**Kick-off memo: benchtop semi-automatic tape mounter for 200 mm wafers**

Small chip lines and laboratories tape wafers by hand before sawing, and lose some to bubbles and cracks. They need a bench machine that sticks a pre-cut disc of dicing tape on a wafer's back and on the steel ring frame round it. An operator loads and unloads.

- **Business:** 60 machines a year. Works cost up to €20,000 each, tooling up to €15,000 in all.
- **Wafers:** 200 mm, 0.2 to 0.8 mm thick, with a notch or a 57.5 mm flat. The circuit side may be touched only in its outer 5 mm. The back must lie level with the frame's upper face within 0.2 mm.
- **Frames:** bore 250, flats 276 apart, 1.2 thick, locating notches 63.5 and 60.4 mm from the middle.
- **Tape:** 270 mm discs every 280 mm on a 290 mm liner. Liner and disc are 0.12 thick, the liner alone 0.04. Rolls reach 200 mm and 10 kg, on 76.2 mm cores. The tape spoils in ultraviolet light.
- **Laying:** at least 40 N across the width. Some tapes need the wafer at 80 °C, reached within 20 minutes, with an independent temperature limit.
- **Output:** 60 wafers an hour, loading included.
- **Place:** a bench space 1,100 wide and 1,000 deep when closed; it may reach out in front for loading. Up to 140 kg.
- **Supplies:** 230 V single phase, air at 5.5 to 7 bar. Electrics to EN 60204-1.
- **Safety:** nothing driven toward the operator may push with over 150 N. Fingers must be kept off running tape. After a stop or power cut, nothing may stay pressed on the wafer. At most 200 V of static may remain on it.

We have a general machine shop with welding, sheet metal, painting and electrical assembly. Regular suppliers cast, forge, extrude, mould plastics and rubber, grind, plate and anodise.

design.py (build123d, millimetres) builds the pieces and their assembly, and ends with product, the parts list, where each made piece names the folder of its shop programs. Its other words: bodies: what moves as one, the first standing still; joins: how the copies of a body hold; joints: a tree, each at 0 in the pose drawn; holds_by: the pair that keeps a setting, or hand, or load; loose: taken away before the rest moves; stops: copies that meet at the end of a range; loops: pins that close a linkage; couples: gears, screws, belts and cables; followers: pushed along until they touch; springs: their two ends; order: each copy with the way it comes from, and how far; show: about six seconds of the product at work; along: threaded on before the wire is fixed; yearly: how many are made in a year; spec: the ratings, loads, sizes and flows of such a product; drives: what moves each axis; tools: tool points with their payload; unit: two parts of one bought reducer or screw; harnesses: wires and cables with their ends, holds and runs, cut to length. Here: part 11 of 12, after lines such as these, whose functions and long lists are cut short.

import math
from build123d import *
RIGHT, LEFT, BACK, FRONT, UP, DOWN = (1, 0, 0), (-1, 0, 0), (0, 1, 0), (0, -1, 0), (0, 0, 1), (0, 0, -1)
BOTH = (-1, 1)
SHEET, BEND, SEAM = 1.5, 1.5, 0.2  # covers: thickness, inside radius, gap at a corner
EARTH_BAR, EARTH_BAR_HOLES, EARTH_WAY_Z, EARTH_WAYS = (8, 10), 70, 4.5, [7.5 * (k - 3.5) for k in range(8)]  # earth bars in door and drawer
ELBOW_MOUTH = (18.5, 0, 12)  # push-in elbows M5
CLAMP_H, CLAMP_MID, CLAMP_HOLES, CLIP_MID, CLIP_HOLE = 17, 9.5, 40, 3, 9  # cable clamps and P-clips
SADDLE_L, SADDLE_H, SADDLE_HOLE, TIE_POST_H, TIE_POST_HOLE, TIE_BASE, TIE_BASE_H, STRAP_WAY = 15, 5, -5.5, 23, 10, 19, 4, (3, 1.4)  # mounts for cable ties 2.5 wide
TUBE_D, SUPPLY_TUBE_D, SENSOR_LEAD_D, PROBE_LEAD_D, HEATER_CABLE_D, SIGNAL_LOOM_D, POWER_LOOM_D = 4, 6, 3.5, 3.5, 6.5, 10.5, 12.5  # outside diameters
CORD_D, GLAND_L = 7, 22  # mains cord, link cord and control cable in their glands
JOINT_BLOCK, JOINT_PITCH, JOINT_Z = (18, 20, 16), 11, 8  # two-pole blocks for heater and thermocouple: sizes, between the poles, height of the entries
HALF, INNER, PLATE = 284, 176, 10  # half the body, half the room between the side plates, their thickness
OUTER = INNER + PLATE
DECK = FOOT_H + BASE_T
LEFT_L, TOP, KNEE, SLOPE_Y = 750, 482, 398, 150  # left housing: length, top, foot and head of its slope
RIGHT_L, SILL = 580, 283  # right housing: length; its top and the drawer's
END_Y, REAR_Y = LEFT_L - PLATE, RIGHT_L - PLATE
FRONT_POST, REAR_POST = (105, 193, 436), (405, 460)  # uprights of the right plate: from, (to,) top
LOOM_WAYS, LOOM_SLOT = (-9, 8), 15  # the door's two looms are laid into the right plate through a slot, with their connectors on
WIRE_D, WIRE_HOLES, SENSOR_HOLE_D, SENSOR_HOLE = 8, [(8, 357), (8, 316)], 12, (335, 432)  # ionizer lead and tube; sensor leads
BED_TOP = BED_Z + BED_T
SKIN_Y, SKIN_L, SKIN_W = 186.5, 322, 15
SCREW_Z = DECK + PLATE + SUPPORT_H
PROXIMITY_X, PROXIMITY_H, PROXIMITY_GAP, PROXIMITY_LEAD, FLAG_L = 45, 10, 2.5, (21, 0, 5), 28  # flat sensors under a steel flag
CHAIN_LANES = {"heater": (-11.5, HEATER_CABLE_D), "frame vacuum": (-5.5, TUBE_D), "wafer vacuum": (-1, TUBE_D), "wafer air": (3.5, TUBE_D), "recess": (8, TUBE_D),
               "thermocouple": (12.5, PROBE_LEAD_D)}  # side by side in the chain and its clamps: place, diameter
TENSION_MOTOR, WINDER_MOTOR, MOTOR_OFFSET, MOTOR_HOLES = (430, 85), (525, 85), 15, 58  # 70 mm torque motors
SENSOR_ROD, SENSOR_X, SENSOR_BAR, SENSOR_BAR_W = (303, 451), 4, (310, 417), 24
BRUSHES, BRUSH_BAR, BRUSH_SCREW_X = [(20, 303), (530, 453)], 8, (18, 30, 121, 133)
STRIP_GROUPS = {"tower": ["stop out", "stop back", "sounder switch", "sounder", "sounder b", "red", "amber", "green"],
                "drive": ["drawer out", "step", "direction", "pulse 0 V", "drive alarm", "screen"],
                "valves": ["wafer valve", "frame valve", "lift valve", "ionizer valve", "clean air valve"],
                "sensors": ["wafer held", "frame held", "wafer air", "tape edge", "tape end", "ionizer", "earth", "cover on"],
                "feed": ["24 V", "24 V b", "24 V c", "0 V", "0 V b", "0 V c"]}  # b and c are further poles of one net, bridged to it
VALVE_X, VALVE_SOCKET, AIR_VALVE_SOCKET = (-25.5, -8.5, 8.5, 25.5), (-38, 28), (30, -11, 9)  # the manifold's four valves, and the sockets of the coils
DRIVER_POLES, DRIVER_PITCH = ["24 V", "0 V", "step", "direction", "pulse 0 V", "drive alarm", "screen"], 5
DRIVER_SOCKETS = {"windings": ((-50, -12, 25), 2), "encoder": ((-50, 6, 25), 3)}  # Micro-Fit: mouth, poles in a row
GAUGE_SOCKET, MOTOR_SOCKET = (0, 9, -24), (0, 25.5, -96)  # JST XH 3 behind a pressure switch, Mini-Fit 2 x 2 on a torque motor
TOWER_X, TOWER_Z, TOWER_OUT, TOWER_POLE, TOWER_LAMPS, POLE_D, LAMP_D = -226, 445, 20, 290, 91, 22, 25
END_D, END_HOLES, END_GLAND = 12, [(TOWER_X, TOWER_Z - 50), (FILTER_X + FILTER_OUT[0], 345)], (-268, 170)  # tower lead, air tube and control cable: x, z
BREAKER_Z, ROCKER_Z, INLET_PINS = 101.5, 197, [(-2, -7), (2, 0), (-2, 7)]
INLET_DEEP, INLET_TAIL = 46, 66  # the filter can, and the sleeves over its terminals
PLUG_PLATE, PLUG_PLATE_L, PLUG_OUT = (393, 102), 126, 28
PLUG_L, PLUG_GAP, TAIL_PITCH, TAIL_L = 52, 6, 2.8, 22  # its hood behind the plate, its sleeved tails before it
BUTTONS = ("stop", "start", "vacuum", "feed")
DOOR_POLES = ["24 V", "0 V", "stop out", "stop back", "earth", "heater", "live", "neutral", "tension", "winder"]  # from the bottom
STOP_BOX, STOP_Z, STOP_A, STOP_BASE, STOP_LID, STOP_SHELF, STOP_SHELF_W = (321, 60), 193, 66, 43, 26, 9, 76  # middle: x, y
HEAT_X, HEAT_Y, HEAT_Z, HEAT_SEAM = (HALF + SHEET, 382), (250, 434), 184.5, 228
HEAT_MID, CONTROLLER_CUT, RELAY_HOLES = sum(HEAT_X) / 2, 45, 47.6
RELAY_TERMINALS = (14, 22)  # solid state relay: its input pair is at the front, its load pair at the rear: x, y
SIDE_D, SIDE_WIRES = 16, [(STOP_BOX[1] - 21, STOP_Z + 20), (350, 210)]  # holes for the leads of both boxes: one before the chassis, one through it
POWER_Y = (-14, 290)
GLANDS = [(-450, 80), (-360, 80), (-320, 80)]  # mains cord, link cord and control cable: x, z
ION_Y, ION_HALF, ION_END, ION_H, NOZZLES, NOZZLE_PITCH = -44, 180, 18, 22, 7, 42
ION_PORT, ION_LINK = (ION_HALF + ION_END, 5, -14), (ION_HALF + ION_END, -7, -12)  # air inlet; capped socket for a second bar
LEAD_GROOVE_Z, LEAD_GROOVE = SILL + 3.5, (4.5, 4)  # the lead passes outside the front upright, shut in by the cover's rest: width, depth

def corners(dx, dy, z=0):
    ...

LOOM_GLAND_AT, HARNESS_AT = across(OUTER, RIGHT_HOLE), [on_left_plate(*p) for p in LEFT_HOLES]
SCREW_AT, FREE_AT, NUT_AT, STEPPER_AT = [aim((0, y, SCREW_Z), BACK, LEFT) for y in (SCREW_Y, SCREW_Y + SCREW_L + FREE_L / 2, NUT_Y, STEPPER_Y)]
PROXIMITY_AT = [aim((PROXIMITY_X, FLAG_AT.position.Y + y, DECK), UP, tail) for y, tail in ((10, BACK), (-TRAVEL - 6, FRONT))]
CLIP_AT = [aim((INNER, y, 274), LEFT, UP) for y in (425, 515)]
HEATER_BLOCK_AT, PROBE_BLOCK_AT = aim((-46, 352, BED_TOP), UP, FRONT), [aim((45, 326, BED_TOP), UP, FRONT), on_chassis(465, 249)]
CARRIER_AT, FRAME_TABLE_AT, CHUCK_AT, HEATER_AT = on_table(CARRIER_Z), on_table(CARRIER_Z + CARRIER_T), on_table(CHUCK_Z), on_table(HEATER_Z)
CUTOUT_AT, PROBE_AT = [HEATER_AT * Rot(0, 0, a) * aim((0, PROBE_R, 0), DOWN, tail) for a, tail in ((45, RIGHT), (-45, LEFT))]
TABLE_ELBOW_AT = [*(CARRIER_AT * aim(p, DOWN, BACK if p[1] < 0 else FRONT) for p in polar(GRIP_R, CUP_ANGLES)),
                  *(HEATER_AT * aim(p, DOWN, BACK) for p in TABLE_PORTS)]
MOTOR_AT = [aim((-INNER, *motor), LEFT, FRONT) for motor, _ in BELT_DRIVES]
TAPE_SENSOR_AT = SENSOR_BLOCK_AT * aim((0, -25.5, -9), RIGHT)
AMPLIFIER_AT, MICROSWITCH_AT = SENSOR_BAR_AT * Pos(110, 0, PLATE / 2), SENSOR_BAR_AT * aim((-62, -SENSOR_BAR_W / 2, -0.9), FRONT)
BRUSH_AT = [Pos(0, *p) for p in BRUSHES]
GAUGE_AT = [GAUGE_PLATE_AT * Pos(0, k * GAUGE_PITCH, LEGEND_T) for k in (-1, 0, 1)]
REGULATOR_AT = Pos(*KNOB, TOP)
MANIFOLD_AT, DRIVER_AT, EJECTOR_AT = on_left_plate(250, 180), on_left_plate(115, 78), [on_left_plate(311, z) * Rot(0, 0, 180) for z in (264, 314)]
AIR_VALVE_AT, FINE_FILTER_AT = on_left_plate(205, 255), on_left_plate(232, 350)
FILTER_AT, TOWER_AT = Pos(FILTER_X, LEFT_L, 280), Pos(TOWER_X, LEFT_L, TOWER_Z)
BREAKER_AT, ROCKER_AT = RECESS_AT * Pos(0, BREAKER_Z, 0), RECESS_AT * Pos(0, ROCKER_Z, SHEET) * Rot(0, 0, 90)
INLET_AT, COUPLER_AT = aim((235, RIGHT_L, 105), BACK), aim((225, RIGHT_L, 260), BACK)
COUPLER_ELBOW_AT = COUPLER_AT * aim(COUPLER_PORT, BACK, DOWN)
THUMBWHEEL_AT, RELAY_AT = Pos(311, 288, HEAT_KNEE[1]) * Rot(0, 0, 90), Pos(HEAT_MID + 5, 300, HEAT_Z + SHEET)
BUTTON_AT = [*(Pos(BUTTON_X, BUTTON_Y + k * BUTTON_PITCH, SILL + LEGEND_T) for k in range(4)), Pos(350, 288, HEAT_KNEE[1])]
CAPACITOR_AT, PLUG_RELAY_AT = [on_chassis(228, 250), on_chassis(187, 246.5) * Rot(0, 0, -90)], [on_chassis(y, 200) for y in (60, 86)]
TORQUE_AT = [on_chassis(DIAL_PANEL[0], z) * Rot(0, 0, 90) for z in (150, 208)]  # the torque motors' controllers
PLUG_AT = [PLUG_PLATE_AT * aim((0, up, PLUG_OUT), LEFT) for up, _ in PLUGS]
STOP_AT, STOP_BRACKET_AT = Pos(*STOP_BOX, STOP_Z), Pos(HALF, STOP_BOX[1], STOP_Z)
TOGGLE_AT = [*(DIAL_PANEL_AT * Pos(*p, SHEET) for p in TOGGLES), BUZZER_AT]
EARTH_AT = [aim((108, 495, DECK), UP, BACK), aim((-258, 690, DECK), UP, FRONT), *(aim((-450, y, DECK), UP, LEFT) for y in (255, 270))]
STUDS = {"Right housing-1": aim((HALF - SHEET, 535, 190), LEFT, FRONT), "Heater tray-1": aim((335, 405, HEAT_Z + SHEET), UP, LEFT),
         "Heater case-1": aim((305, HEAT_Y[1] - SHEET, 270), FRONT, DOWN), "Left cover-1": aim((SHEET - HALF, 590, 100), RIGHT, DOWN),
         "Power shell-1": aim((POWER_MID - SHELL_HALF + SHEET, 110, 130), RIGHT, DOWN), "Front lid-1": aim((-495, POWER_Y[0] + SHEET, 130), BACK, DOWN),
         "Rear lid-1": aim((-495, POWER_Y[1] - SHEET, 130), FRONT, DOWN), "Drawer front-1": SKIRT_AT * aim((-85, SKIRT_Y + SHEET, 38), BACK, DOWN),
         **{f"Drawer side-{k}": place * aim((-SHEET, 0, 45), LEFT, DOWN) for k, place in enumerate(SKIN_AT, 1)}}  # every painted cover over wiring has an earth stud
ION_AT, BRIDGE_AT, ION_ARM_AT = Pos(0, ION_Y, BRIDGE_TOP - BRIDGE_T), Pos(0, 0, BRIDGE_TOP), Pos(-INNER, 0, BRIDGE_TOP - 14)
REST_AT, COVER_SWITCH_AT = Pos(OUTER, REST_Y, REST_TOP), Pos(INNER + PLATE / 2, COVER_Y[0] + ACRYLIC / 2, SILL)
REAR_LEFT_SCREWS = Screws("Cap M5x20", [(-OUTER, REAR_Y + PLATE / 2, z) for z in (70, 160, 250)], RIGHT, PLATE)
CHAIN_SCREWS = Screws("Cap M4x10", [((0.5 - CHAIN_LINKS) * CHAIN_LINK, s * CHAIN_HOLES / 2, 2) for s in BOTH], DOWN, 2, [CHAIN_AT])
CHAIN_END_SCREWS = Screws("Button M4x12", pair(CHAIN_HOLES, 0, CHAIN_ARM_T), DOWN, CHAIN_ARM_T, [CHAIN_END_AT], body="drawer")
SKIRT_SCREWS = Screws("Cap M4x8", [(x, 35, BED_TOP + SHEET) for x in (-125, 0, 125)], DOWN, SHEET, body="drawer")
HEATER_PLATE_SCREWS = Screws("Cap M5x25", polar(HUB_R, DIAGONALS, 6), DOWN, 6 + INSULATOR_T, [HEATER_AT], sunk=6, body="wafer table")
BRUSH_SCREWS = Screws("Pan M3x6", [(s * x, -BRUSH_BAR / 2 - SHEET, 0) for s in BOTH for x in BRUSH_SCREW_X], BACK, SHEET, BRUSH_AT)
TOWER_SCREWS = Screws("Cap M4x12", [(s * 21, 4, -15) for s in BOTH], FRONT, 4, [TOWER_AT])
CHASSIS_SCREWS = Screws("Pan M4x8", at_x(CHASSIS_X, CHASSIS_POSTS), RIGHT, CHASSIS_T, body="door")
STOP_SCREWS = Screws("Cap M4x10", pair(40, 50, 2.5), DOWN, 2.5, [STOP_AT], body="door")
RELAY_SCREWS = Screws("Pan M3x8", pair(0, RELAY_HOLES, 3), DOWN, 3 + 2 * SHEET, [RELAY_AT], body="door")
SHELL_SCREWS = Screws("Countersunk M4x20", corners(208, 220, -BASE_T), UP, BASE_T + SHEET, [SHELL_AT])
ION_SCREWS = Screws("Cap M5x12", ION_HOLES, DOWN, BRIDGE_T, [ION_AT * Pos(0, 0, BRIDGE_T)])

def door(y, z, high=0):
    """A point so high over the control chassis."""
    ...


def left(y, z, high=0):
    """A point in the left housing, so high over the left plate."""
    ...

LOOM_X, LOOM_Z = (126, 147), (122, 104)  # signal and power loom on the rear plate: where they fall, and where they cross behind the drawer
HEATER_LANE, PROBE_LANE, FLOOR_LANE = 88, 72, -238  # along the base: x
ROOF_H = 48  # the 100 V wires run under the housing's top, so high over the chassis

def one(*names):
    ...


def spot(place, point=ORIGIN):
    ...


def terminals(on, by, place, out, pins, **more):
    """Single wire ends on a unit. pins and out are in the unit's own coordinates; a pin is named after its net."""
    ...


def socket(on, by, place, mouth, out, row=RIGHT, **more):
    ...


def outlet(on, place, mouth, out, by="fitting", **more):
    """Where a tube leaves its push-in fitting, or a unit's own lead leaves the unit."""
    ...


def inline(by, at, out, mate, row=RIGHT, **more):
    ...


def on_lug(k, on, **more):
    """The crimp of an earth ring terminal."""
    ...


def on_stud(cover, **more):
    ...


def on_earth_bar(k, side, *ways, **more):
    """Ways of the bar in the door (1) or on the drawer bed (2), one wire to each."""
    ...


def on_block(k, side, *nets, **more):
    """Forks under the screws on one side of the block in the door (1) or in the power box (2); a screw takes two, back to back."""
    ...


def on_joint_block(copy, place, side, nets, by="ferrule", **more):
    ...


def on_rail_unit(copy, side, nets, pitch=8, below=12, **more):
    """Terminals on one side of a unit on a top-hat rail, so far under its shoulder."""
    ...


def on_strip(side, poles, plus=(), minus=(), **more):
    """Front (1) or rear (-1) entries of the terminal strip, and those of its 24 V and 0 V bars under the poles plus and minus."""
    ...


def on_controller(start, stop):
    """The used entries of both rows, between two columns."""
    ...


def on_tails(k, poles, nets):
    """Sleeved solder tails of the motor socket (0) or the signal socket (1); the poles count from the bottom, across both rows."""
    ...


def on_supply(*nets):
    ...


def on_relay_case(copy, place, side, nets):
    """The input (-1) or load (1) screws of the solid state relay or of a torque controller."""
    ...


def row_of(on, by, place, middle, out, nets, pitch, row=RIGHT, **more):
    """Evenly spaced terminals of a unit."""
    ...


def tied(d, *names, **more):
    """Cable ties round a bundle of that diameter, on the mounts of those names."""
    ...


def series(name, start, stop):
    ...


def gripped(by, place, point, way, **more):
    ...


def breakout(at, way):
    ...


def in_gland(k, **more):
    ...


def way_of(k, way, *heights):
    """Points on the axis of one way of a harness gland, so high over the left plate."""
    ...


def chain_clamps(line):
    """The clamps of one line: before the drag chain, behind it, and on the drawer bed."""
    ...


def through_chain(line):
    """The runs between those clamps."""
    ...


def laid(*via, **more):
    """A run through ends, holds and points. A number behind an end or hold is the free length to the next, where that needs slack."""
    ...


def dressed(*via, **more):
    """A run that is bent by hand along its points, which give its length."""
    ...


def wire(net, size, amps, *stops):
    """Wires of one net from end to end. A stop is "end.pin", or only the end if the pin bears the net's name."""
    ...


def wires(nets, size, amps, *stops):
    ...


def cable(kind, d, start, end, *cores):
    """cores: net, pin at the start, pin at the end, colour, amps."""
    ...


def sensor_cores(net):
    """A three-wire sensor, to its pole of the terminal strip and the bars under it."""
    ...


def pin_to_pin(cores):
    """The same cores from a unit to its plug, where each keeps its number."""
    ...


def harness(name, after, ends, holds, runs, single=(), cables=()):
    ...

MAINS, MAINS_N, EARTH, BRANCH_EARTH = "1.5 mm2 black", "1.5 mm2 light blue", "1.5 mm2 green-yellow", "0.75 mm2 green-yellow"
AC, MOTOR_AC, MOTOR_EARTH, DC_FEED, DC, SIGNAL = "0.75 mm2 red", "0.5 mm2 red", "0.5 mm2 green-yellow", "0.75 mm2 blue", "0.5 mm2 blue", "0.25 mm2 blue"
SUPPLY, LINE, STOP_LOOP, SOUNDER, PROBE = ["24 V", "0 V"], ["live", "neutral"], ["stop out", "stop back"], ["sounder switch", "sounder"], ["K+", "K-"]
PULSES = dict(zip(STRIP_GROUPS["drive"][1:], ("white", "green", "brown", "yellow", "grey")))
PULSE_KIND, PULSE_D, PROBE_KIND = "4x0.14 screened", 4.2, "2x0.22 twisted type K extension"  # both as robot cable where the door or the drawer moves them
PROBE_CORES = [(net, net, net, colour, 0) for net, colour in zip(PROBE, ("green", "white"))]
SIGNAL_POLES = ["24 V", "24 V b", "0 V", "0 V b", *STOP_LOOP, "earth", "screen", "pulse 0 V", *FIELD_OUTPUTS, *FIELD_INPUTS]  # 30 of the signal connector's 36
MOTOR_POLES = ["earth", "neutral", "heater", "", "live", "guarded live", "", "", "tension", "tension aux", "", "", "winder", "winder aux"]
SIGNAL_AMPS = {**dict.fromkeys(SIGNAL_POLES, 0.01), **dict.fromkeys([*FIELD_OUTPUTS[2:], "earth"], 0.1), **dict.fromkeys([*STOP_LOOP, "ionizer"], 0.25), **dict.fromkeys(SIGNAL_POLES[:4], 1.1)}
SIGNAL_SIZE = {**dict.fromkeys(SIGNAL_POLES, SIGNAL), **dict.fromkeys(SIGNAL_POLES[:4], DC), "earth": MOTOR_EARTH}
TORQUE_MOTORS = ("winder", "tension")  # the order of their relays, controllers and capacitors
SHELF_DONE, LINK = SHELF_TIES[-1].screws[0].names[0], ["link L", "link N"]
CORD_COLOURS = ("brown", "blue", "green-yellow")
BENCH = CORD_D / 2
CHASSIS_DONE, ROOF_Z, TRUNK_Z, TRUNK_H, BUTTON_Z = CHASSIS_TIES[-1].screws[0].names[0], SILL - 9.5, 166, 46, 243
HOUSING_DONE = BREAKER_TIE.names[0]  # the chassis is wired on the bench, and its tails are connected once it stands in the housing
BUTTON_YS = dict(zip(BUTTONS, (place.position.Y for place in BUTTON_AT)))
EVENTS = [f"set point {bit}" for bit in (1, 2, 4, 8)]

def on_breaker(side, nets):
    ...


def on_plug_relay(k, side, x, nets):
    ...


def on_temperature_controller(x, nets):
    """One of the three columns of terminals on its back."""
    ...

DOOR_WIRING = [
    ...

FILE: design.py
    harness("100 V wiring", CHASSIS_DONE, {
        "inlet": terminals("Mains inlet-1", "solder", INLET_AT, DOWN, {net: (*pin, -INLET_TAIL) for net, pin in zip(LINK, INLET_PINS[::2])}, after=HOUSING_DONE),
        "breaker line": on_breaker(1, LINK), "breaker load": on_breaker(-1, ["protected L", "protected N"]),
        "rocker in": row_of("Rocker switch-1", "flag", ROCKER_AT, (-4, 0, -19.5), LEFT, ["protected L", "protected N"], 7, BACK, after=HOUSING_DONE),
        "rocker out": row_of("Rocker switch-1", "flag", ROCKER_AT, (4, 0, -19.5), RIGHT, LINE, 7, BACK, after=HOUSING_DONE),
        "block rear": on_block(1, -1, "earth", *DOOR_POLES[6:]), "block front": on_block(1, 1, *DOOR_POLES[5:]), "earth bar": on_earth_bar(1, 1, 4, 5, 6),
        "supply": on_supply(*LINE, "earth"), "tails": on_tails(0, MOTOR_POLES, MOTOR_POLES),
        **{f"{name} capacitor": row_of(f"Motor capacitor-{k + 1}", "spade 4.8", CAPACITOR_AT[k], (0, 0, 37), UP, [name, f"{name} aux"], 14) for k, name in enumerate(TORQUE_MOTORS)},
        **{f"{name} controller": on_relay_case(f"Torque controller-{k + 1}", TORQUE_AT[k], 1, ["guarded live", name]) for k, name in enumerate(TORQUE_MOTORS)}},
        {**tied(8, *series("roof", 1, 4), after=HOUSING_DONE), **tied(7.5, "motors"), **tied(3.6, "torque"), **tied(4, "breaker", after=HOUSING_DONE), "at tails": breakout(door(358, 162, 12), UP),
         "before block": breakout(door(364, 208, 11), UP), "behind block": breakout(door(441, 255, 40), DOWN),
         "over block": breakout(door(366, ROOF_Z, ROOF_H), FRONT), "over capacitor": breakout(door(236, ROOF_Z, ROOF_H), FRONT), "at controllers": breakout(door(192, 142, 7), UP)},
        [dressed("inlet", door(460, 105, 40), door(460, 170, 44), door(484, 225, 46), door(470, ROOF_Z, ROOF_H), "roof 1", cover="twisted"),
         dressed("roof 1", "over block", "roof 2", "over capacitor", "roof 3", "roof 4", cover="ties"),
         dressed("roof 4", door(88, ROOF_Z, ROOF_H), door(88, 250, 68), door(88, 170, 68), door(94.5, 170, 39), "breaker line", cover="twisted"),
         dressed("breaker load", door(94.5, 40, 39), door(75, 40, 69), "breaker", door(75, 162, 69), door(39.5, 165, 39), "rocker in", cover="twisted"),
         dressed("rocker out", door(39.5, 240, 39), door(36, ROOF_Z, ROOF_H), "roof 4", cover="twisted"),
         dressed("roof 1", door(441, ROOF_Z, ROOF_H), "behind block", door(441, 231.5, 24), "block rear"),
         dressed("behind block", door(444, 212, 38), door(444, 208, 12), door(448, 197.8, 4.5), "earth bar"),
         dressed("over block", door(364, 232, 46), "before block", "motors", "at tails", door(356, 143, PLUG_OUT), "tails"),
         dressed("before block", door(360, 233, 24), "block front"), dressed("roof 2", door(290, ROOF_Z, 40), door(255, 268, 21), "supply"),
         dressed("over capacitor", door(228, 268, 60), door(228, 250, 60), "winder capacitor"), dressed("roof 3", door(190, 271, 60), door(187, 246.5, 60), "tension capacitor"),
         dressed("at tails", door(356, 142, 7), door(325, 142, 7), door(320, 131.5, 7), "torque", door(192, 131.5, 7), "at controllers", door(192, 150, 25), "winder controller"),
         dressed("at controllers", door(191, 190, 9), door(192, 208, 25), "tension controller")],
        [wires(LINK, AC, 4.2, "inlet", "breaker line"), wires(["protected L", "protected N"], AC, 4.2, "breaker load", "rocker in"), wires(LINE, AC, 4.2, "rocker out", "block rear"),
         wires(LINE, AC, 0.9, "block front", "supply"), wire("live", MOTOR_AC, 0.8, "block front", "tails"),
         wire("neutral", AC, 3.3, "block front", "tails"), wire("heater", AC, 2.5, "block front", "tails"),
         wire("guarded live", MOTOR_AC, 0.8, "tails", "winder controller", "tension controller"),
         *[wire("earth", BRANCH_EARTH, 0, f"earth bar.{way}", end) for way, end in ((4, "tails"), (5, "supply"), (6, "block rear"))],
         *[wire(name, MOTOR_AC, 0.4, f"{name} controller", "block front", "tails") + wire(name, MOTOR_AC, 0.2, "block rear", f"{name} capacitor")
           + wire(f"{name} aux", MOTOR_AC, 0.2, f"{name} capacitor", "tails") for name in TORQUE_MOTORS]]),
    harness("Door earth", CHASSIS_SCREWS.names[0], {
        "inlet": terminals("Mains inlet-1", "solder", INLET_AT, DOWN, {"earth": (*INLET_PINS[1], -INLET_TAIL)}), "housing": on_stud("Right housing"),
        "way 2": on_earth_bar(1, -1, 2), "way 3": on_earth_bar(1, -1, 3)}, {},
        [dressed("inlet", door(500, 105, 35.5), door(494, 122, 14), door(494, 175.3, 6), "way 2"), dressed("housing", door(508, 190, -7), door(500, 183, 4.5), "way 3")],
        [wire("earth", EARTH, 0, "inlet", "way 2.2"), wire("earth", EARTH, 0, "housing.1", "way 3.3")]),

    harness("Panel wiring", CHASSIS_SCREWS.names[0], {
        "controller": on_controller(21, 29), "range switch": row_of("Toggle switch-1", "solder", TOGGLE_AT[0], (0, 0, -13), DOWN, ["24 V", "range"], 4.5, BACK),
        **{name: terminals(f"Push button-{k + 1}", "solder", BUTTON_AT[k], DOWN, dict(zip(("24 V", f"{name} button", f"{name} lamp", "0 V"), corners(7, 7, -20)))) for k, name in enumerate(BUTTONS)},
        **{f"{name} coil": on_plug_relay(k, -1, 4, [f"{name} relay", "0 V"]) for k, name in enumerate(TORQUE_MOTORS)}},
        {**tied(5, "buttons 1", "buttons 2"), "under dial": breakout(door(152, 160, TRUNK_H), FRONT), "under relays": breakout(door(116, 160, TRUNK_H), FRONT),
         "under buttons": breakout(door(104, BUTTON_Z, 26), BACK)},
        [dressed("controller", door(168.7, 160, TRUNK_H), "under dial", "under relays", door(103, 158, 55), door(103, BUTTON_Z, 57), "under buttons", cover="ties"),
         dressed("under dial", door(148, 166, 40), door(148, 187.5, 40), "range switch"),
         dressed("under relays", door(103, 162, 36), door(82, 163, 22), door(82, 164, 12), "tension coil"),
         dressed("under relays", door(103, 160, 36), door(82, 158, 24), door(56, 160, 14), "winder coil"),
         *[dressed("under buttons", *tie, door(BUTTON_YS[name], BUTTON_Z, 22.5), name) for name, tie in zip(BUTTONS, (["buttons 2"], [], [], ["buttons 1"]))]],
        [*[wires([f"{name} button", f"{name} lamp"], SIGNAL, 0.02, "controller", name) for name in BUTTONS],
         wire("24 V", SIGNAL, 0.04, "controller.24 V b", *BUTTONS), wire("0 V", SIGNAL, 0.08, "controller.0 V b", *BUTTONS),
         wire("24 V", SIGNAL, 0.01, "controller.24 V c", "range switch"), wire("range", SIGNAL, 0.01, "controller", "range switch"),
         *[wire(f"{name} relay", SIGNAL, 0.04, "controller", f"{name} coil") for name in TORQUE_MOTORS], wire("0 V", SIGNAL, 0.08, "controller.0 V c", "tension coil", "winder coil")]),
    harness("Stop cable", STOP_SCREWS.names[0], {
        "block": on_block(1, -1, *STOP_LOOP), "jacket": {"by": "strip", "at": [HALF + 12, *SIDE_WIRES[0]], "along": list(RIGHT), "body": "door"},
        "contacts": row_of("Stop collar-1", "ferrule", STOP_AT, (0, 0, STOP_BASE + STOP_LID - 40), DOWN, STOP_LOOP, 10)},  # its two contacts are bridged in series
        tied(4.8, *series("stop", 1, 3)),
        [dressed("jacket", door(*SIDE_WIRES[0], 10), door(SIDE_WIRES[0][0], 269, -3.6), *series("stop", 1, 3), door(432, 270, -3.6), door(452, 270, 26), door(452, 198.8, 24), "block"),
         laid("jacket", 110, (335, 38, 208), (343, 70, 203), (325, 78, 202), "contacts")],
        [wire(net, f"0.5 mm2 {colour}", 0.25, f"jacket.{k}", "contacts") for k, (net, colour) in enumerate(zip(STOP_LOOP, CORD_COLOURS), 1)],
        [cable("2x0.5 cable", 4.8, "block", "jacket", *zip(STOP_LOOP, STOP_LOOP, (1, 2), CORD_COLOURS, (0.25, 0.25)))]),
    harness("Heater box wiring", RELAY_SCREWS.names[0], {
        "block": on_block(1, -1, "heater", *LINE), "lamp feed": on_block(1, -1, *SUPPLY), "earth bar": on_earth_bar(1, 1, 7, 8),
        "probe block": on_joint_block("Thermocouple terminal-2", PROBE_BLOCK_AT[1], 1, PROBE, "screw"), "tray earth": on_stud("Heater tray"), "case earth": on_stud("Heater case"),
        "relay load": on_relay_case("Solid state relay-1", RELAY_AT, 1, ["live", "heater"]), "relay plus": on_relay_case("Solid state relay-1", RELAY_AT, -1, ["pulse +", ""]),
        "relay minus": on_relay_case("Solid state relay-1", RELAY_AT, -1, ["", "pulse -"]),
        "controller power": on_temperature_controller(15, [*LINE, "24 V", "heater lamp", "pulse +", "pulse -"]), "controller probe": on_temperature_controller(-15, PROBE),
        "controller events": on_temperature_controller(0, ["event common", "heater on", *EVENTS]),
        "thumbwheel": row_of("Thumbwheel switch-1", "solder", THUMBWHEEL_AT, (0, 0, -26), DOWN, ["event common", *EVENTS], 3.5),
        "button": terminals("Push button-5", "solder", BUTTON_AT[4], DOWN, dict(zip(("event common", "heater on", "heater lamp", "0 V"), corners(7, 7, -20))))},
        {**tied(9, "box 1"), **tied(7, "box 2", "tray", "case"), "over block": breakout(door(410, 269, 12), BACK), "in box": breakout((HALF + 14, *SIDE_WIRES[1]), RIGHT),
         "before relay": breakout((306, 272, 204), FRONT), "behind controller": breakout((332, HEAT_Y[1] - SHEET - TIE_BASE_H - 3.5, 240), LEFT), "at switches": breakout((HEAT_MID, 305, 238), FRONT)},
        [laid("in box", door(*SIDE_WIRES[1], -2), door(348, 224, 12), "box 1", door(368, 268, 11), "over block", cover="sleeve"),
         dressed("over block", door(432, 268, 12), door(440, 249, JOINT_Z), "probe block"), dressed("over block", door(432, 268, 9), "box 2", door(436, 234, 10), door(436, 225.4, 24), "block"),
         dressed("box 2", door(432, 195, 9), door(436, 183.6, 24), "lamp feed"), dressed("box 2", door(432, 234, 8), door(445, 216.5, 4.5), "earth bar"),
         dressed("in box", (HEAT_MID + 5, 350, 211), "relay load"), dressed("in box", (309, 350, 210), (306, 335, 200), "before relay"),
         *[dressed("before relay", (306, 256, 208), spot(RELAY_AT, (s * RELAY_TERMINALS[0], -44.5, 25)), end) for s, end in zip(BOTH, ("relay plus", "relay minus"))],
         dressed("in box", (311, 350, 210), (305, 380, 192), (304, 405, 189), "tray earth"), laid("in box", "tray"),
         laid("tray", 150, (366, 368, 196), (355, 392, 208), (371, 414, 222), "case", cover="spiral"),
         dressed("case", "behind controller", (348.8, 398, 219), "controller power"), dressed("behind controller", (HEAT_MID, 398, 219), "controller events"),
         dressed("behind controller", (318.8, 418, 233), (318.8, 398, 219), "controller probe"), dressed("behind controller", (305, 429.7, 240), "case earth"),
         dressed("behind controller", (HEAT_MID, 392, 229.5), (HEAT_MID, 350, 228), "at switches"),
         dressed("at switches", (311, 288, 240), "thumbwheel"), dressed("at switches", (350, 288, 242), "button")],
        [wire("live", AC, 2.6, "block", "relay load"), wire("heater", AC, 2.5, "relay load", "block"),
         wire("live", AC, 0.1, "relay load", "controller power"), wire("neutral", AC, 0.1, "block", "controller power"),
         wire("24 V", DC, 0.02, "lamp feed", "controller power"), wire("0 V", DC, 0.02, "lamp feed", "button"), wire("heater lamp", DC, 0.02, "controller power", "button"),
         wire("pulse +", DC, 0.02, "controller power", "relay plus"), wire("pulse -", DC, 0.02, "controller power", "relay minus"), wires(EVENTS, SIGNAL, 0.01, "controller events", "thumbwheel"),
         wire("event common", SIGNAL, 0.01, "controller events", "thumbwheel", "button"), wire("heater on", SIGNAL, 0.01, "controller events", "button"),
         wire("earth", BRANCH_EARTH, 0, "earth bar.7", "tray earth.1"), wire("earth", BRANCH_EARTH, 0, "earth bar.8", "case earth.1")],
        [cable(f"{PROBE_KIND} cable", PROBE_LEAD_D, "probe block", "controller probe", *PROBE_CORES)]),
]

# ---- Wiring of the frame. Both looms leave the door low down and rise beside its hinge, so that it twists them and does not pull.
FRAME_OPEN, DOOR_PLUGGED, LEFT_FITTED = CHAIN_END_SCREWS.names[0], "Motor connector-1", TOWER_SCREWS.names[0]
SENSOR_PLUG, HEATER_PLUG = (92, 562, 82), (HEATER_LANE, 445, DECK + 8)
STRIP_REAR = {"strip low": STRIP_GROUPS["tower"][:3] + STRIP_GROUPS["tower"][5:], "strip middle": STRIP_GROUPS["drive"] + STRIP_GROUPS["valves"], "strip high": STRIP_GROUPS["sensors"],
              "strip feed": STRIP_GROUPS["feed"]}
COVER_CHANNELS = {"S11": "brown", "S12": "white", "S21": "blue", "S22": "black"}


def hood(k, by, poles):
    return socket(("Motor socket-1", "Signal socket-1")[k], by, PLUG_AT[k], (0, 0, PLUG_L), UP, drawn=("Motor connector-1", "Signal connector-1")[k], after=DOOR_PLUGGED, amps=5, mm2=0.75,
                  pins={str(n + 1): spot(PLUG_AT[k], (1.5 * (n % 6 - 2.5), 1.5 * (n // 6 - (len(poles) - 1) // 6 / 2), PLUG_L)) for n in range(len(poles))})


def in_loom_gland(k):
    return gripped("Loom gland-1", LOOM_GLAND_AT, (LOOM_WAYS[k], 0, -PLATE / 2), DOWN, after="Loom gland-1")


def pole(poles, net):
    return f"hood.{poles.index(net) + 1}"


FRAME_WIRING = [
    harness("Signal loom", FRAME_OPEN, {
        "hood": hood(1, "D-sub 37", SIGNAL_POLES), "sensor plug": inline("JST SM 3", SENSOR_PLUG, RIGHT, "Drawer sensor lead.plug", UP),
        **{name: on_strip(-1, poles, after=LEFT_FITTED) for name, poles in STRIP_REAR.items()}},
        {**tied(10, "signal hood", "signal hinge", after=DOOR_PLUGGED), "right gland": in_loom_gland(0), **tied(SIGNAL_LOOM_D, *series("signal", 1, 7), "strip"),
         "left gland": gripped("Harness gland-1", HARNESS_AT[0], (0, 0, -PLATE / 2), UP)},
        [laid("hood", "signal hood", (243, 522, 60), "signal hinge", 235, (206, 536, 120), (217, 531, 205), "right gland", (140, 540, 229),
              *series("signal", 1, 7), (-153, 395, 238), "left gland", left(387, 230, 22), "strip", cover="braid"),
         dressed("strip", left(398, 98, 20), "strip low"), laid("strip", 80, left(395, 152, 23), "strip middle"), dressed("strip", left(390, 170.8, 20), "strip high"),
         dressed("strip", left(392, 186, 28), left(381, 186, 24), left(379, 197.4, 20), "strip feed"),
         dressed("signal 2", (100, 552, LOOM_Z[0]), (120, 545, 110), (122, 548, 88), (120, 562, 82), "sensor plug")],
        [*[wire(net, SIGNAL_SIZE[net] + " flex", SIGNAL_AMPS[net], pole(SIGNAL_POLES, net), name) for name, poles in STRIP_REAR.items() for net in poles if net in SIGNAL_POLES and net not in PULSES],
         wire("24 V c", SIGNAL, 0.02, "strip feed", "sensor plug.1"), wire("0 V c", SIGNAL, 0.02, "strip feed", "sensor plug.2"),
         wire("drawer in", SIGNAL + " flex", 0.01, pole(SIGNAL_POLES, "drawer in"), "sensor plug.3")],
        [cable(f"{PULSE_KIND} robot cable", PULSE_D, "hood", "strip middle", *[(net, SIGNAL_POLES.index(net) + 1, net, colour, 0.01) for net, colour in PULSES.items()])]),
    harness("Drawer sensor lead", REAR_LEFT_SCREWS.names[0], {
        "sensor": outlet("Proximity sensor-1", PROXIMITY_AT[0], PROXIMITY_LEAD, RIGHT, "lead"), "plug": inline("JST SM 3", SENSOR_PLUG, LEFT, "Signal loom.sensor plug", UP)},
        tied(SENSOR_LEAD_D, "drawer in"), [dressed("sensor", (PROXIMITY_X, 563.3, DECK + 5), "drawer in", (PROXIMITY_X, 562, 82), "plug")],
        cables=[cable("3x0.25 sensor cable", SENSOR_LEAD_D, "sensor", "plug", *pin_to_pin(sensor_cores("drawer in")))]),
    harness("Power loom", FRAME_OPEN, {
        "hood": hood(0, "D-sub 15", MOTOR_POLES), "earth bar": on_earth_bar(1, -1, 1, after=DOOR_PLUGGED), "base": on_lug(1, "Base plate-1"),
        "door probe block": on_joint_block("Thermocouple terminal-2", PROBE_BLOCK_AT[1], -1, PROBE, "screw", after=DOOR_PLUGGED),
        "drawer probe block": on_joint_block("Thermocouple terminal-1", PROBE_BLOCK_AT[0], -1, PROBE, "screw"),
        "coupler": outlet("Coupler elbow-1", COUPLER_ELBOW_AT, ELBOW_MOUTH, RIGHT, after=DOOR_PLUGGED), "regulator": outlet("Regulator-1", REGULATOR_AT, (0, 25, -50), BACK, after=LEFT_FITTED),
        "heater plug": inline("Mini-Fit 1x3", HEATER_PLUG, BACK, "Heater cable.plug"), "safety relay": on_rail_unit("Safety relay-1", -1, ["live", "guarded live"], 10, 34, after=LEFT_FITTED),
        **{name: socket(copy, "Mini-Fit 2x2", place, MOTOR_SOCKET, UP, keyed="the winder's branch does not reach the other motor")
           for name, copy, place in zip(("tension motor", "winder motor"), one("Torque motor", "Winder motor"), MOTOR_AT)}},
        {**tied(10, "power hood", after=DOOR_PLUGGED), **tied(POWER_LOOM_D, "hinge 1", "hinge 2", "power hinge", after=DOOR_PLUGGED), "right gland": in_loom_gland(1), **tied(POWER_LOOM_D, "power 1"),
         **tied(10, *series("power", 2, 7)), **tied(5, "motor", "heater 1"), **tied(8, "heater fall", "base corner"), **tied(PROBE_LEAD_D, *series("probe", 1, 4)), **chain_clamps("thermocouple"),
         **tied(SUPPLY_TUBE_D, "clean air 1", "clean air 2")},
        [dressed("hood", "power hood", door(504, 143, 24), "hinge 2", cover="sleeve"), dressed("earth bar", door(488, 167.8, 4.5), door(494, 162, 20), door(506, 135, 6), "hinge 2"),
         laid("door probe block", door(503, 232, JOINT_Z), "hinge 1"), laid("coupler", (240, 520, 224), "hinge 1", "hinge 2"),
         laid("hinge 2", (270, 532, 64), "power hinge", 245, (202, 556, 100), (216, 551, 195), "right gland", (154, 553, 226), *series("power", 1, 7), cover="braid"),
         laid("power 7", (-151, 410, 253), *way_of(1, 4, -5), left(396, 266, 22), "clean air 1", "clean air 2", left(372, 430, 44), "regulator"),
         dressed("power 7", (-140, 415, 258), *way_of(1, 3, -34, 20), left(375, 275, 33.5), "safety relay", cover="sleeve"),
         dressed("power 4", (-116, 556, 113), (-116, WINDER_MOTOR[0], 111), "winder motor", cover="sleeve"),
         dressed("power 4", (-125, 552, 116), (-168.5, 530, 128), "motor", (-168.5, TENSION_MOTOR[0], 124), (-115, TENSION_MOTOR[0], 111), "tension motor", cover="sleeve"),
         laid("power 1", "heater fall", (148, 557, 50), "base corner", (97, 545, 40), "heater 1", cover="sleeve"), dressed("heater 1", "heater plug", cover="sleeve"),
         dressed("base corner", (112, 553, 38), (108, 535, 34), "base"), laid("base corner", (84, 546, 39), *series("probe", 1, 4), (152, 210, 53), "thermocouple fixed"),
         *through_chain("thermocouple"), laid("thermocouple on bed", (51, 355, BED_TOP + JOINT_Z), "drawer probe block")],
        [wire("heater", AC + " flex", 2.5, pole(MOTOR_POLES, "heater"), "heater plug.1"), wire("neutral", AC + " flex", 3.3, pole(MOTOR_POLES, "neutral"), "heater plug.2"),
         wire("earth", BRANCH_EARTH + " flex", 0, pole(MOTOR_POLES, "earth"), "heater plug.3"), wire("earth", EARTH + " flex", 0, "earth bar.1", "base.1"),
         wire("neutral", MOTOR_AC, 0.8, "heater plug.2", "winder motor.3", "tension motor.3"), wire("earth", MOTOR_EARTH, 0, "heater plug.3", "winder motor.4", "tension motor.4"),
         *[wire(net, MOTOR_AC + " flex", 0.4, pole(MOTOR_POLES, net), f"{name} motor.{pin}") for name in TORQUE_MOTORS for pin, net in ((1, name), (2, f"{name} aux"))],
         *[wire(net, MOTOR_AC + " flex", 0.8, pole(MOTOR_POLES, net), "safety relay") for net in ("live", "guarded live")]],
        [cable(f"{PROBE_KIND} robot cable", PROBE_LEAD_D, "door probe block", "drawer probe block", *PROBE_CORES), cable("black PU hose 6x4", SUPPLY_TUBE_D, "coupler", "regulator")]),
    harness("Cover switch lead", LEFT_FITTED, {
        "switch": outlet("Cover switch-1", COVER_SWITCH_AT, (0, 11, 3), BACK, "lead"), "safety relay": on_rail_unit("Safety relay-1", -1, list(COVER_CHANNELS), 5)},
        {**tied(SENSOR_LEAD_D, *series("cover", 1, 9)), **{f"clip {k}": gripped(f"Cable clip-{k}", place, (0, 0, CLIP_MID), BACK) for k, place in enumerate(CLIP_AT, 1)}},
        [dressed("switch", (INNER + PLATE / 2, 56, SILL + 2.5), (INNER + PLATE / 2, 68, SILL + 7), "cover 1",
                 *[(OUTER - LEAD_GROOVE[1] / 2, y, LEAD_GROOVE_Z) for y in (FRONT_POST[0] - 9, FRONT_POST[1] + 10)],
                 (INNER + PLATE / 2, 217, SILL + 7), *series("cover", 2, 4), (INNER - CLIP_MID, 390, SILL + 6), (INNER - CLIP_MID, 408, 274), "clip 1", "clip 2", (INNER - CLIP_MID, 563.3, 276),
                 *series("cover", 5, 7), (-169.3, 563.3, 276), "cover 8", "cover 9", (-150, 395, 276), *way_of(1, 2, -36, 55.5), "safety relay")],
        cables=[cable("4x0.14 sensor cable", SENSOR_LEAD_D, "switch", "safety relay", *[(net, k, net, colour, 0.03) for k, (net, colour) in enumerate(COVER_CHANNELS.items(), 1)])]),
    harness("Brush earth", BRUSH_SCREWS.names[0], {
        **{f"plate {k}": on_lug(len(EARTH_AT) + len(STUDS) + k, "Left plate-1") for k in (1, 2)},
        **{f"brush {k}": socket(f"Static brush-{k}", "ring M3", place, (-BRUSH_SCREW_X[-1], -BRUSH_BAR / 2 - SHEET, 0), LEFT, FRONT) for k, place in enumerate(BRUSH_AT, 1)}}, {},
        [dressed("plate 1", (-174, 6, 311.5), (-162, 6, 311.5), (-154, 12.5, 303), "brush 1"), dressed("plate 2", (-174, 512, 455), (-160, 522.5, 453), "brush 2")],
        [wire("earth", MOTOR_EARTH, 0, f"plate {k}.1", f"brush {k}.1") for k in (1, 2)]),
]

# ---- Wiring of the drawer
HOT_WIRE, HEATER_NETS, ON_BED = "0.75 mm2 white silicone", ["heater", "neutral"], BED_TOP + EARTH_WAY_Z
DRAWER_WIRING = [
    harness("Heater cable", FRAME_OPEN, {
        "plug": inline("Mini-Fit 1x3", HEATER_PLUG, FRONT, "Power loom.heater plug"), "jacket": {"by": "strip", "at": [-10, 384, BED_TOP + 8.3], "along": list(LEFT), "body": "drawer"},
        "block": on_joint_block("Heater terminal-1", HEATER_BLOCK_AT, -1, HEATER_NETS), "earth bar": on_earth_bar(2, -1, 7)},
        {**tied(HEATER_CABLE_D, "heater 2", "heater 3", "heater cable"), **chain_clamps("heater")},
        [laid("plug", 39, "heater 2", "heater 3", (HEATER_LANE - 5, 232, 41), (110, 208, 41), (134, 226, 41.5), "heater fixed"), *through_chain("heater"),
         laid("heater on bed", "heater cable", "jacket"), dressed("jacket", (-46, 384, BED_TOP + JOINT_Z), "block"), dressed("jacket", (-90, 386, ON_BED), (-90, 318.8, ON_BED), "earth bar")],
        [wire(net, f"0.75 mm2 {colour}", amps, f"jacket.{k}", end) for k,
         (net, colour, amps, end) in enumerate(zip([*HEATER_NETS, "earth"], CORD_COLOURS, (2.5, 2.5, 0), ("block", "block", "earth bar.7")), 1)],
        [cable("3x0.75 chain cable", HEATER_CABLE_D, "plug", "jacket", *zip([*HEATER_NETS, "earth"], (1, 2, 3), (1, 2, 3), CORD_COLOURS, (2.5, 2.5, 0)))]),
    harness("Table leads", HEATER_PLATE_SCREWS.names[0], {
        "block": on_joint_block("Heater terminal-1", HEATER_BLOCK_AT, 1, HEATER_NETS), "earth bar": on_earth_bar(2, 1, 8), "plate": on_lug(17, "Heater plate-1"),
        "cut-out": row_of("Thermal cut-out-1", "spade 6.3", CUTOUT_AT, (0, 0, 13), UP, ["heater", "element"], 10, BACK),
        "element": row_of("Ring heater-1", "lead", HEATER_AT, (25, 69, -9), DOWN, ["element", "neutral"], 8),
        "probe": outlet("Thermocouple-1", PROBE_AT, (16, 0, 2), RIGHT, "lead"), "probe block": on_joint_block("Thermocouple terminal-1", PROBE_BLOCK_AT[0], 1, PROBE, "screw")},
        {**tied(4.6, "heater leads"), **tied(2.5, "probe lead")},
        [dressed("block", (-46, 330, BED_TOP + JOINT_Z), (-44, 320, 199), "heater leads"), dressed("earth bar", (-52, 326.3, ON_BED), (-47, 325, 199), "heater leads"),
         laid("heater leads", 75, (-58, 275, 204), "cut-out"), laid("heater leads", 120, (-25, 275, 207), (15, 258, 214), "element"),
         laid("heater leads", 90, (-58, 290, 210), (-72, 284, 238), "plate"),
         laid("probe", 115, (46, 286, 236), (45, 268, 200), "probe lead"), dressed("probe lead", "probe block")],
        [wire("heater", HOT_WIRE, 2.5, "block", "cut-out"), wire("element", HOT_WIRE, 2.5, "cut-out", "element"), wire("neutral", HOT_WIRE, 2.5, "element", "block"),
         wire("earth", BRANCH_EARTH + " silicone", 0, "earth bar.8", "plate.1")],
        [cable("2x0.22 type K PTFE cable", 2.5, "probe", "probe block", *[(net, k, *rest) for k, (net, _, *rest) in enumerate(PROBE_CORES, 1)])]),

    harness("Drawer earth", SKIRT_SCREWS.names[0], {
        "front": on_stud("Drawer front"), "left side": on_lug(13, "Earth stud-9"), "right side": on_lug(14, "Earth stud-10"), "carrier": on_lug(18, "Table carrier-1"),
        **{f"way {way}": on_earth_bar(2, side, way) for way, side in ((1, -1), (2, -1), (3, 1), (4, -1))}},
        tied(3, "front earth 1", "front earth 2", "side earth"),
        [dressed("front", (-85, 10.3, 183), (-78, 55, 181), "front earth 1", "front earth 2", (-90, 245, 180), (-90, 273.8, ON_BED), "way 1"),
         dressed("left side", (-169.7, SKIN_Y, 190), (-135, 225, 184), (-98, 281.3, ON_BED), "way 2"),
         dressed("right side", (169.7, SKIN_Y, 190), (135, 225, 184), (92, 274, 180.5), "side earth", (45, 274, 176), (-45, 288.8, 176), "way 3"),
         laid("carrier", (-141, 288, 245), (-125, 280, 205), (-100, 290, 183), "way 4")],
        [wire("earth", EARTH, 0, f"{lug}.1", f"way {way}.{way}") for way, lug in enumerate(("front", "left side", "right side", "carrier"), 1)]),
]

# ---- Wiring of the left housing
VALVES, GAUGES, LOW_Z, LOOM_H = STRIP_GROUPS["valves"], STRIP_GROUPS["sensors"][:3], 118, TIE_POST_H + 5
VALVE_Y = dict(zip(VALVES, (MANIFOLD_AT.position.Y - x for x in VALVE_X)))
BAR_PLUG, IONIZER_PLUG = (-114, SENSOR_BAR[0] + SENSOR_BAR_W / 2 + SADDLE_H + 3, SENSOR_BAR[1]), left(122, 376, 7)
MARKED = "marker sleeves, and branches cut to length"
BAR_CORES = [*sensor_cores("tape edge"), ("24 V", 4, "24 V at tape end", "red", 0.01), ("tape end", 5, "tape end", "white", 0.01)]
IONIZER_CORES = [("ionizer", 1, "ionizer", "brown", 0.25), ("0 V", 2, "0 V at ionizer", "blue", 0.25), ("earth", 3, "earth", "green-yellow", 0)]
LEFT_WIRING = [
    harness("Left housing wiring", ION_SCREWS.names[0], {
        "strip drive": on_strip(1, STRIP_GROUPS["drive"], ["drawer out"], ["drawer out", "step"]), "strip valves": on_strip(1, VALVES, minus=VALVES),
        "strip sensors": on_strip(1, STRIP_GROUPS["sensors"], [*GAUGES, "tape edge", "tape end", "earth", "cover on"], [*GAUGES, "tape edge", "ionizer", "cover on"]),
        **{name: socket("Valve manifold-1", "JST XH 2", MANIFOLD_AT, (x, *VALVE_SOCKET), FRONT, keyed=MARKED) for name, x in zip(VALVES, VALVE_X)},
        VALVES[4]: socket("Clean air valve-1", "JST XH 2", AIR_VALVE_AT, AIR_VALVE_SOCKET, FRONT, keyed=MARKED),
        "driver": row_of("Stepper driver-1", "ferrule", DRIVER_AT, (0, 43, 22), BACK, DRIVER_POLES, DRIVER_PITCH),
        "drawer sensor": outlet("Proximity sensor-2", PROXIMITY_AT[1], PROXIMITY_LEAD, RIGHT, "lead"),
        "relay supply": on_rail_unit("Safety relay-1", 1, [*SUPPLY, "cover on"], 5), "relay contacts": on_rail_unit("Safety relay-1", 1, ["24 V", "drive 24 V", "lift valve", "lift coil"], 5, 34),
        "bar plug": inline("JST SM 5", BAR_PLUG, LEFT, "Sensor bar leads.plug", UP, fitted_in_place=True), "ionizer plug": inline("JST SM 3", IONIZER_PLUG, BACK, "Ionizer lead.plug", UP),
        **{name: socket(f"Pressure switch-{k + 1}", "JST XH 3", GAUGE_AT[k], GAUGE_SOCKET, DOWN, keyed=MARKED) for k, name in enumerate(GAUGES)}},
        {**tied(8, "low 1"), **tied(10, "high 1", "high 2", "high 3"), **tied(7, "low 2", "low 3", "high 4", "high 5"), **tied(6, "gauge leads"),
         **tied(SENSOR_LEAD_D, "over screw", "drawer out", after=CHAIN_SCREWS.names[0]), "beside strip": breakout(left(312, 140, LOOM_H), UP),
         "under valves": breakout(left(250, LOW_Z, LOOM_H - 1.5), FRONT)},
        [laid("strip drive", 49, "low 1"), dressed("low 1", left(314, LOW_Z, LOOM_H), "beside strip", "high 1", left(337, 245, LOOM_H),
                                                   "high 2", "high 3", left(337, 398, LOOM_H), "high 4", "high 5", cover="ties"),
         dressed("beside strip", left(314, 146, 16), "strip valves"), laid("high 1", 58, left(313, 184, 22), "strip sensors"),
         dressed("low 1", "under valves", "low 2"), laid("low 2", "low 3", 85, left(132, 158, 24), "driver"),
         *[dressed("low 1" if y > 250 else "under valves", left(y, LOW_Z + 3, LOOM_H), name) for name, y in VALVE_Y.items()],
         dressed("low 3", left(158, 157, 26), left(155, 185, 12), left(175, 215, 9), VALVES[4]),
         dressed("drawer sensor", (PROXIMITY_X, 124, DECK + 5), (PROXIMITY_X, 124, 90.8), "over screw", (-60, 124, 90.8), (-75, 135, 38.8), "drawer out", (-75, 223.8, 45), *way_of(2, 6, -60, LOOM_H),
                 left(224, 110, LOOM_H), "under valves"),
         dressed("high 3", left(340, 418, 33.5), left(375, 418, 33.5), "relay contacts"), dressed("high 3", left(340, 414, 40), left(375, 414, 55.5), "relay supply"),
         dressed("bar plug", (-165, *SENSOR_HOLE), left(*SENSOR_HOLE, 24), "high 3"), dressed("ionizer plug", left(146, 376, 7), left(166, 398, 26), "high 5"),
         laid("high 5", 200, left(160, 400, 42), left(190, 385, 66), left(222, 400, 80), "gauge leads", cover="spiral"),
         *[dressed("gauge leads", (-275, 132, 412), spot(place, (-30, GAUGE_SOCKET[1], -44)), spot(place, (0, GAUGE_SOCKET[1], -44)), name) for name, place in zip(GAUGES, GAUGE_AT)]],
        [*[wire(name, SIGNAL, 0.1, "strip valves", "relay contacts" if name == "lift valve" else f"{name}.1") + wire("0 V",
                                                                                                                     SIGNAL, 0.1, f"strip valves.0 V at {name}", f"{name}.2") for name in VALVES],
         wire("lift coil", SIGNAL, 0.1, "relay contacts", "lift valve.1"), wire("24 V", DC, 1.4, "strip sensors.24 V at earth", "relay contacts"),
         wire("drive 24 V", DC, 1.4, "relay contacts", "driver.24 V"), wire("0 V", DC, 1.4, "strip drive.0 V at step", "driver"),
         *[wire(net, SIGNAL, amps, f"strip sensors.{entry}", "relay supply") for net, _, entry, _, amps in sensor_cores("cover on")],
         *[wire(net, SIGNAL, amps, f"strip sensors.{entry}", f"{name}.{pin}") for name in GAUGES for net, pin, entry, _, amps in sensor_cores(name)]],
        [cable(f"{PULSE_KIND} cable", PULSE_D, "strip drive", "driver", *[(net, net, net, colour, 0.01) for net, colour in PULSES.items()]),
         cable("3x0.25 sensor cable", SENSOR_LEAD_D, "drawer sensor", "strip drive", *sensor_cores("drawer out")), cable("5x0.25 cable", 4.5, "bar plug", "strip sensors", *BAR_CORES),
         cable("3x0.25 cable", SENSOR_LEAD_D, "ionizer plug", "strip sensors", *IONIZER_CORES)]),
    harness("Sensor bar leads", "T-bolt-1", {
        "plug": inline("JST SM 5", BAR_PLUG, RIGHT, "Left housing wiring.bar plug", UP), "amplifier": outlet("Sensor amplifier-1", AMPLIFIER_AT, (-35, 0, 10), LEFT, "lead"),
        "end switch": row_of("Tape end switch-1", "solder", MICROSWITCH_AT, (0, 9, 5), BACK, ["4", "5"], 9), "head": outlet("Tape sensor-1", TAPE_SENSOR_AT, (0, -6, 10.8), UP, "lead"),
        "head clamp": row_of("Sensor amplifier-1", "spring", AMPLIFIER_AT, (-35, 0, 22), LEFT, ["1", "2", "3"], 2.5, UP)},
        {**tied(SENSOR_LEAD_D, "bar 1"), **tied(6, "bar 2")},
        [dressed("amplifier", (58, SENSOR_BAR[0], 432), (44, 332, SENSOR_BAR[1] + 3), "bar 1", "bar 2", "plug"), laid("end switch", (-56, 305, 439), (-56, 328, SENSOR_BAR[1] + 9), "bar 2"),
         laid("head", 190, (40, 275, 460), (25, 290, 500), (35, 318, 480), (50, 312, 446), "head clamp")],  # its loop lets the head be set along and across the web
        cables=[cable("3x0.25 sensor cable", SENSOR_LEAD_D, "amplifier", "plug", *pin_to_pin(BAR_CORES[:3])), cable("2x0.25 cable", 3.2, "end switch", "plug", *pin_to_pin(BAR_CORES[3:])),
                cable("3x0.08 sensor cable", 2.5, "head", "head clamp", ("emitter", 1, 1, "red", 0.02), ("receiver", 2, 2, "white", 0.001), ("head common", 3, 3, "black", 0.02))]),
    harness("Ionizer lead", ION_SCREWS.names[0], {
        "ionizer": outlet("Ionizer bar-1", ION_AT, (-ION_PORT[0], 0, ION_PORT[2]), LEFT, "lead"),
        "plug": inline("JST SM 3", IONIZER_PLUG, FRONT, "Left housing wiring.ionizer plug", UP, fitted_in_place=True)},
        tied(SENSOR_LEAD_D, "ionizer lead"),
        [dressed("ionizer", (-222, ION_Y, 335), (-222, -14, 364), (-156, -14, 364), (-156, *WIRE_HOLES[0]), left(*WIRE_HOLES[0], 16), left(40, 376, 7), "ionizer lead", "plug")],
        cables=[cable("3x0.25 cable", SENSOR_LEAD_D, "ionizer", "plug", *pin_to_pin(IONIZER_CORES))]),
    harness("Stepper leads", CHAIN_SCREWS.names[0], {
        "motor": outlet("Stepper-1", STEPPER_AT, (28.2, 0, -30), RIGHT, "lead"), "sensor": outlet("Stepper-1", STEPPER_AT, (28.2, 0, -48), RIGHT, "lead"),
        **{name: socket("Stepper driver-1", f"Micro-Fit 2x{poles}", DRIVER_AT, mouth, LEFT, BACK, fitted_in_place=True, after=LEFT_FITTED) for name, (mouth, poles) in DRIVER_SOCKETS.items()}},
        tied(7.7, "stepper 1", "stepper 2"),
        [dressed("motor", (-70, 28, SCREW_Z), (-138, 40, 41), "stepper 1", "stepper 2", (-138, 165, 41), *way_of(2, 8, -48, 25), "windings"),
         dressed("sensor", (-80, 10, SCREW_Z), (-142, 25, 43), "stepper 1"), dressed("stepper 2", (-138, 160, 42), *way_of(2, 2, -48, 25), "encoder")],
        cables=[cable("4x0.34 motor cable", 5, "motor", "windings",
                      *[(f"winding {net}", k, k, colour, 2) for k, (net, colour) in enumerate(zip(("A+", "A-", "B+", "B-"), ("black", "green", "red", "blue")), 1)]),
                cable("4x0.14 screened cable", 4, "sensor", "encoder",
                      *[(f"encoder {net}", k, k, colour, 0.05) for k, (net, colour) in enumerate(zip(("5 V", "0 V", "A", "B", "screen"), PULSES.values()), 1)])]),
    harness("Tower and control cables", LEFT_FITTED, {
        "strip": on_strip(1, STRIP_GROUPS["tower"], minus=["red"]), "tower": outlet("Tower pole-1", TOWER_AT, (0, TOWER_OUT, -30), DOWN, "lead"),
        "jacket": {"by": "strip", "at": [GLANDS[2][0], POWER_Y[1] - 14, GLANDS[2][1]], "along": list(FRONT)}, "block": on_block(2, 1, *STOP_LOOP, *SOUNDER, after=SHELL_SCREWS.names[0])},
        {**tied(4.5, "tower 1", "tower 2"), **tied(10, *series("floor", 1, 3)), "end gland": in_gland(4), "box gland": in_gland(3, after="@rear lid")},
        [dressed("tower", (TOWER_X, LEFT_L + TOWER_OUT, END_HOLES[0][1]), (TOWER_X, END_Y - 19, END_HOLES[0][1]), (FLOOR_LANE, 732.8, 345), "tower 1", "tower 2", (FLOOR_LANE, 732.8, 42), "floor 1"),
         laid("end gland", (END_GLAND[0], END_Y, END_GLAND[1]), (-258, 700, 135), (-246, 675, 62), "floor 1"),
         laid(*series("floor", 1, 3), left(322, 44, 48), left(296, 74, 32), "strip", cover="ties"),
         laid("end gland", 740, (-285, 825, 100), (-305, 720, BENCH), (-315, 480, BENCH), "box gland", "jacket", 125, (-325, 240, 92), (-312, 205, 88), (-298, 212, 66), "block")],
        [wire(net, "0.75 mm2 black", 0.25, f"jacket.{k}", "block") for k, net in enumerate(STOP_LOOP + SOUNDER, 1)],
        [cable("4x0.75 control cable", CORD_D, "strip", "jacket", *[(net, net, k, "black", 0.25) for k, net in enumerate(STOP_LOOP + SOUNDER, 1)]),
         cable("5x0.25 cable", 4.5, "tower", "strip", *zip(("red", "amber", "green", "sounder", "0 V"), range(1, 6), ("red", "amber", "green", "sounder b", "0 V at red"),
                                                          ("red", "orange", "green", "violet", "black"), (0.03, 0.03, 0.03, 0.05, 0.1)))]),
    harness("Left cover earth", LEFT_FITTED, {"base": on_lug(2, "Base plate-1"), "cover": on_stud("Left cover")}, {},
            [laid("base", 220, (-258, 580, 38), (-266, 530, 50), (-276, 570, 55), "cover")], [wire("earth", EARTH, 0, "base.1", "cover.1")]),
]

# ---- Air lines: PFA to the heated table, polyurethane elsewhere
BLUE_TUBE, BLACK_TUBE, HOT_TUBE = "blue PU hose 4x2.5", "black PU hose 4x2.5", "white PFA hose 4x2.5"
TABLE_LINES, EJECTORS = list(CHAIN_LANES)[1:5], ("frame", "wafer")


def on_elbow(k):
    return outlet(f"Elbow-{k + 1}" if k < 4 else f"Metal elbow-{k - 3}", TABLE_ELBOW_AT[k], ELBOW_MOUTH, RIGHT)
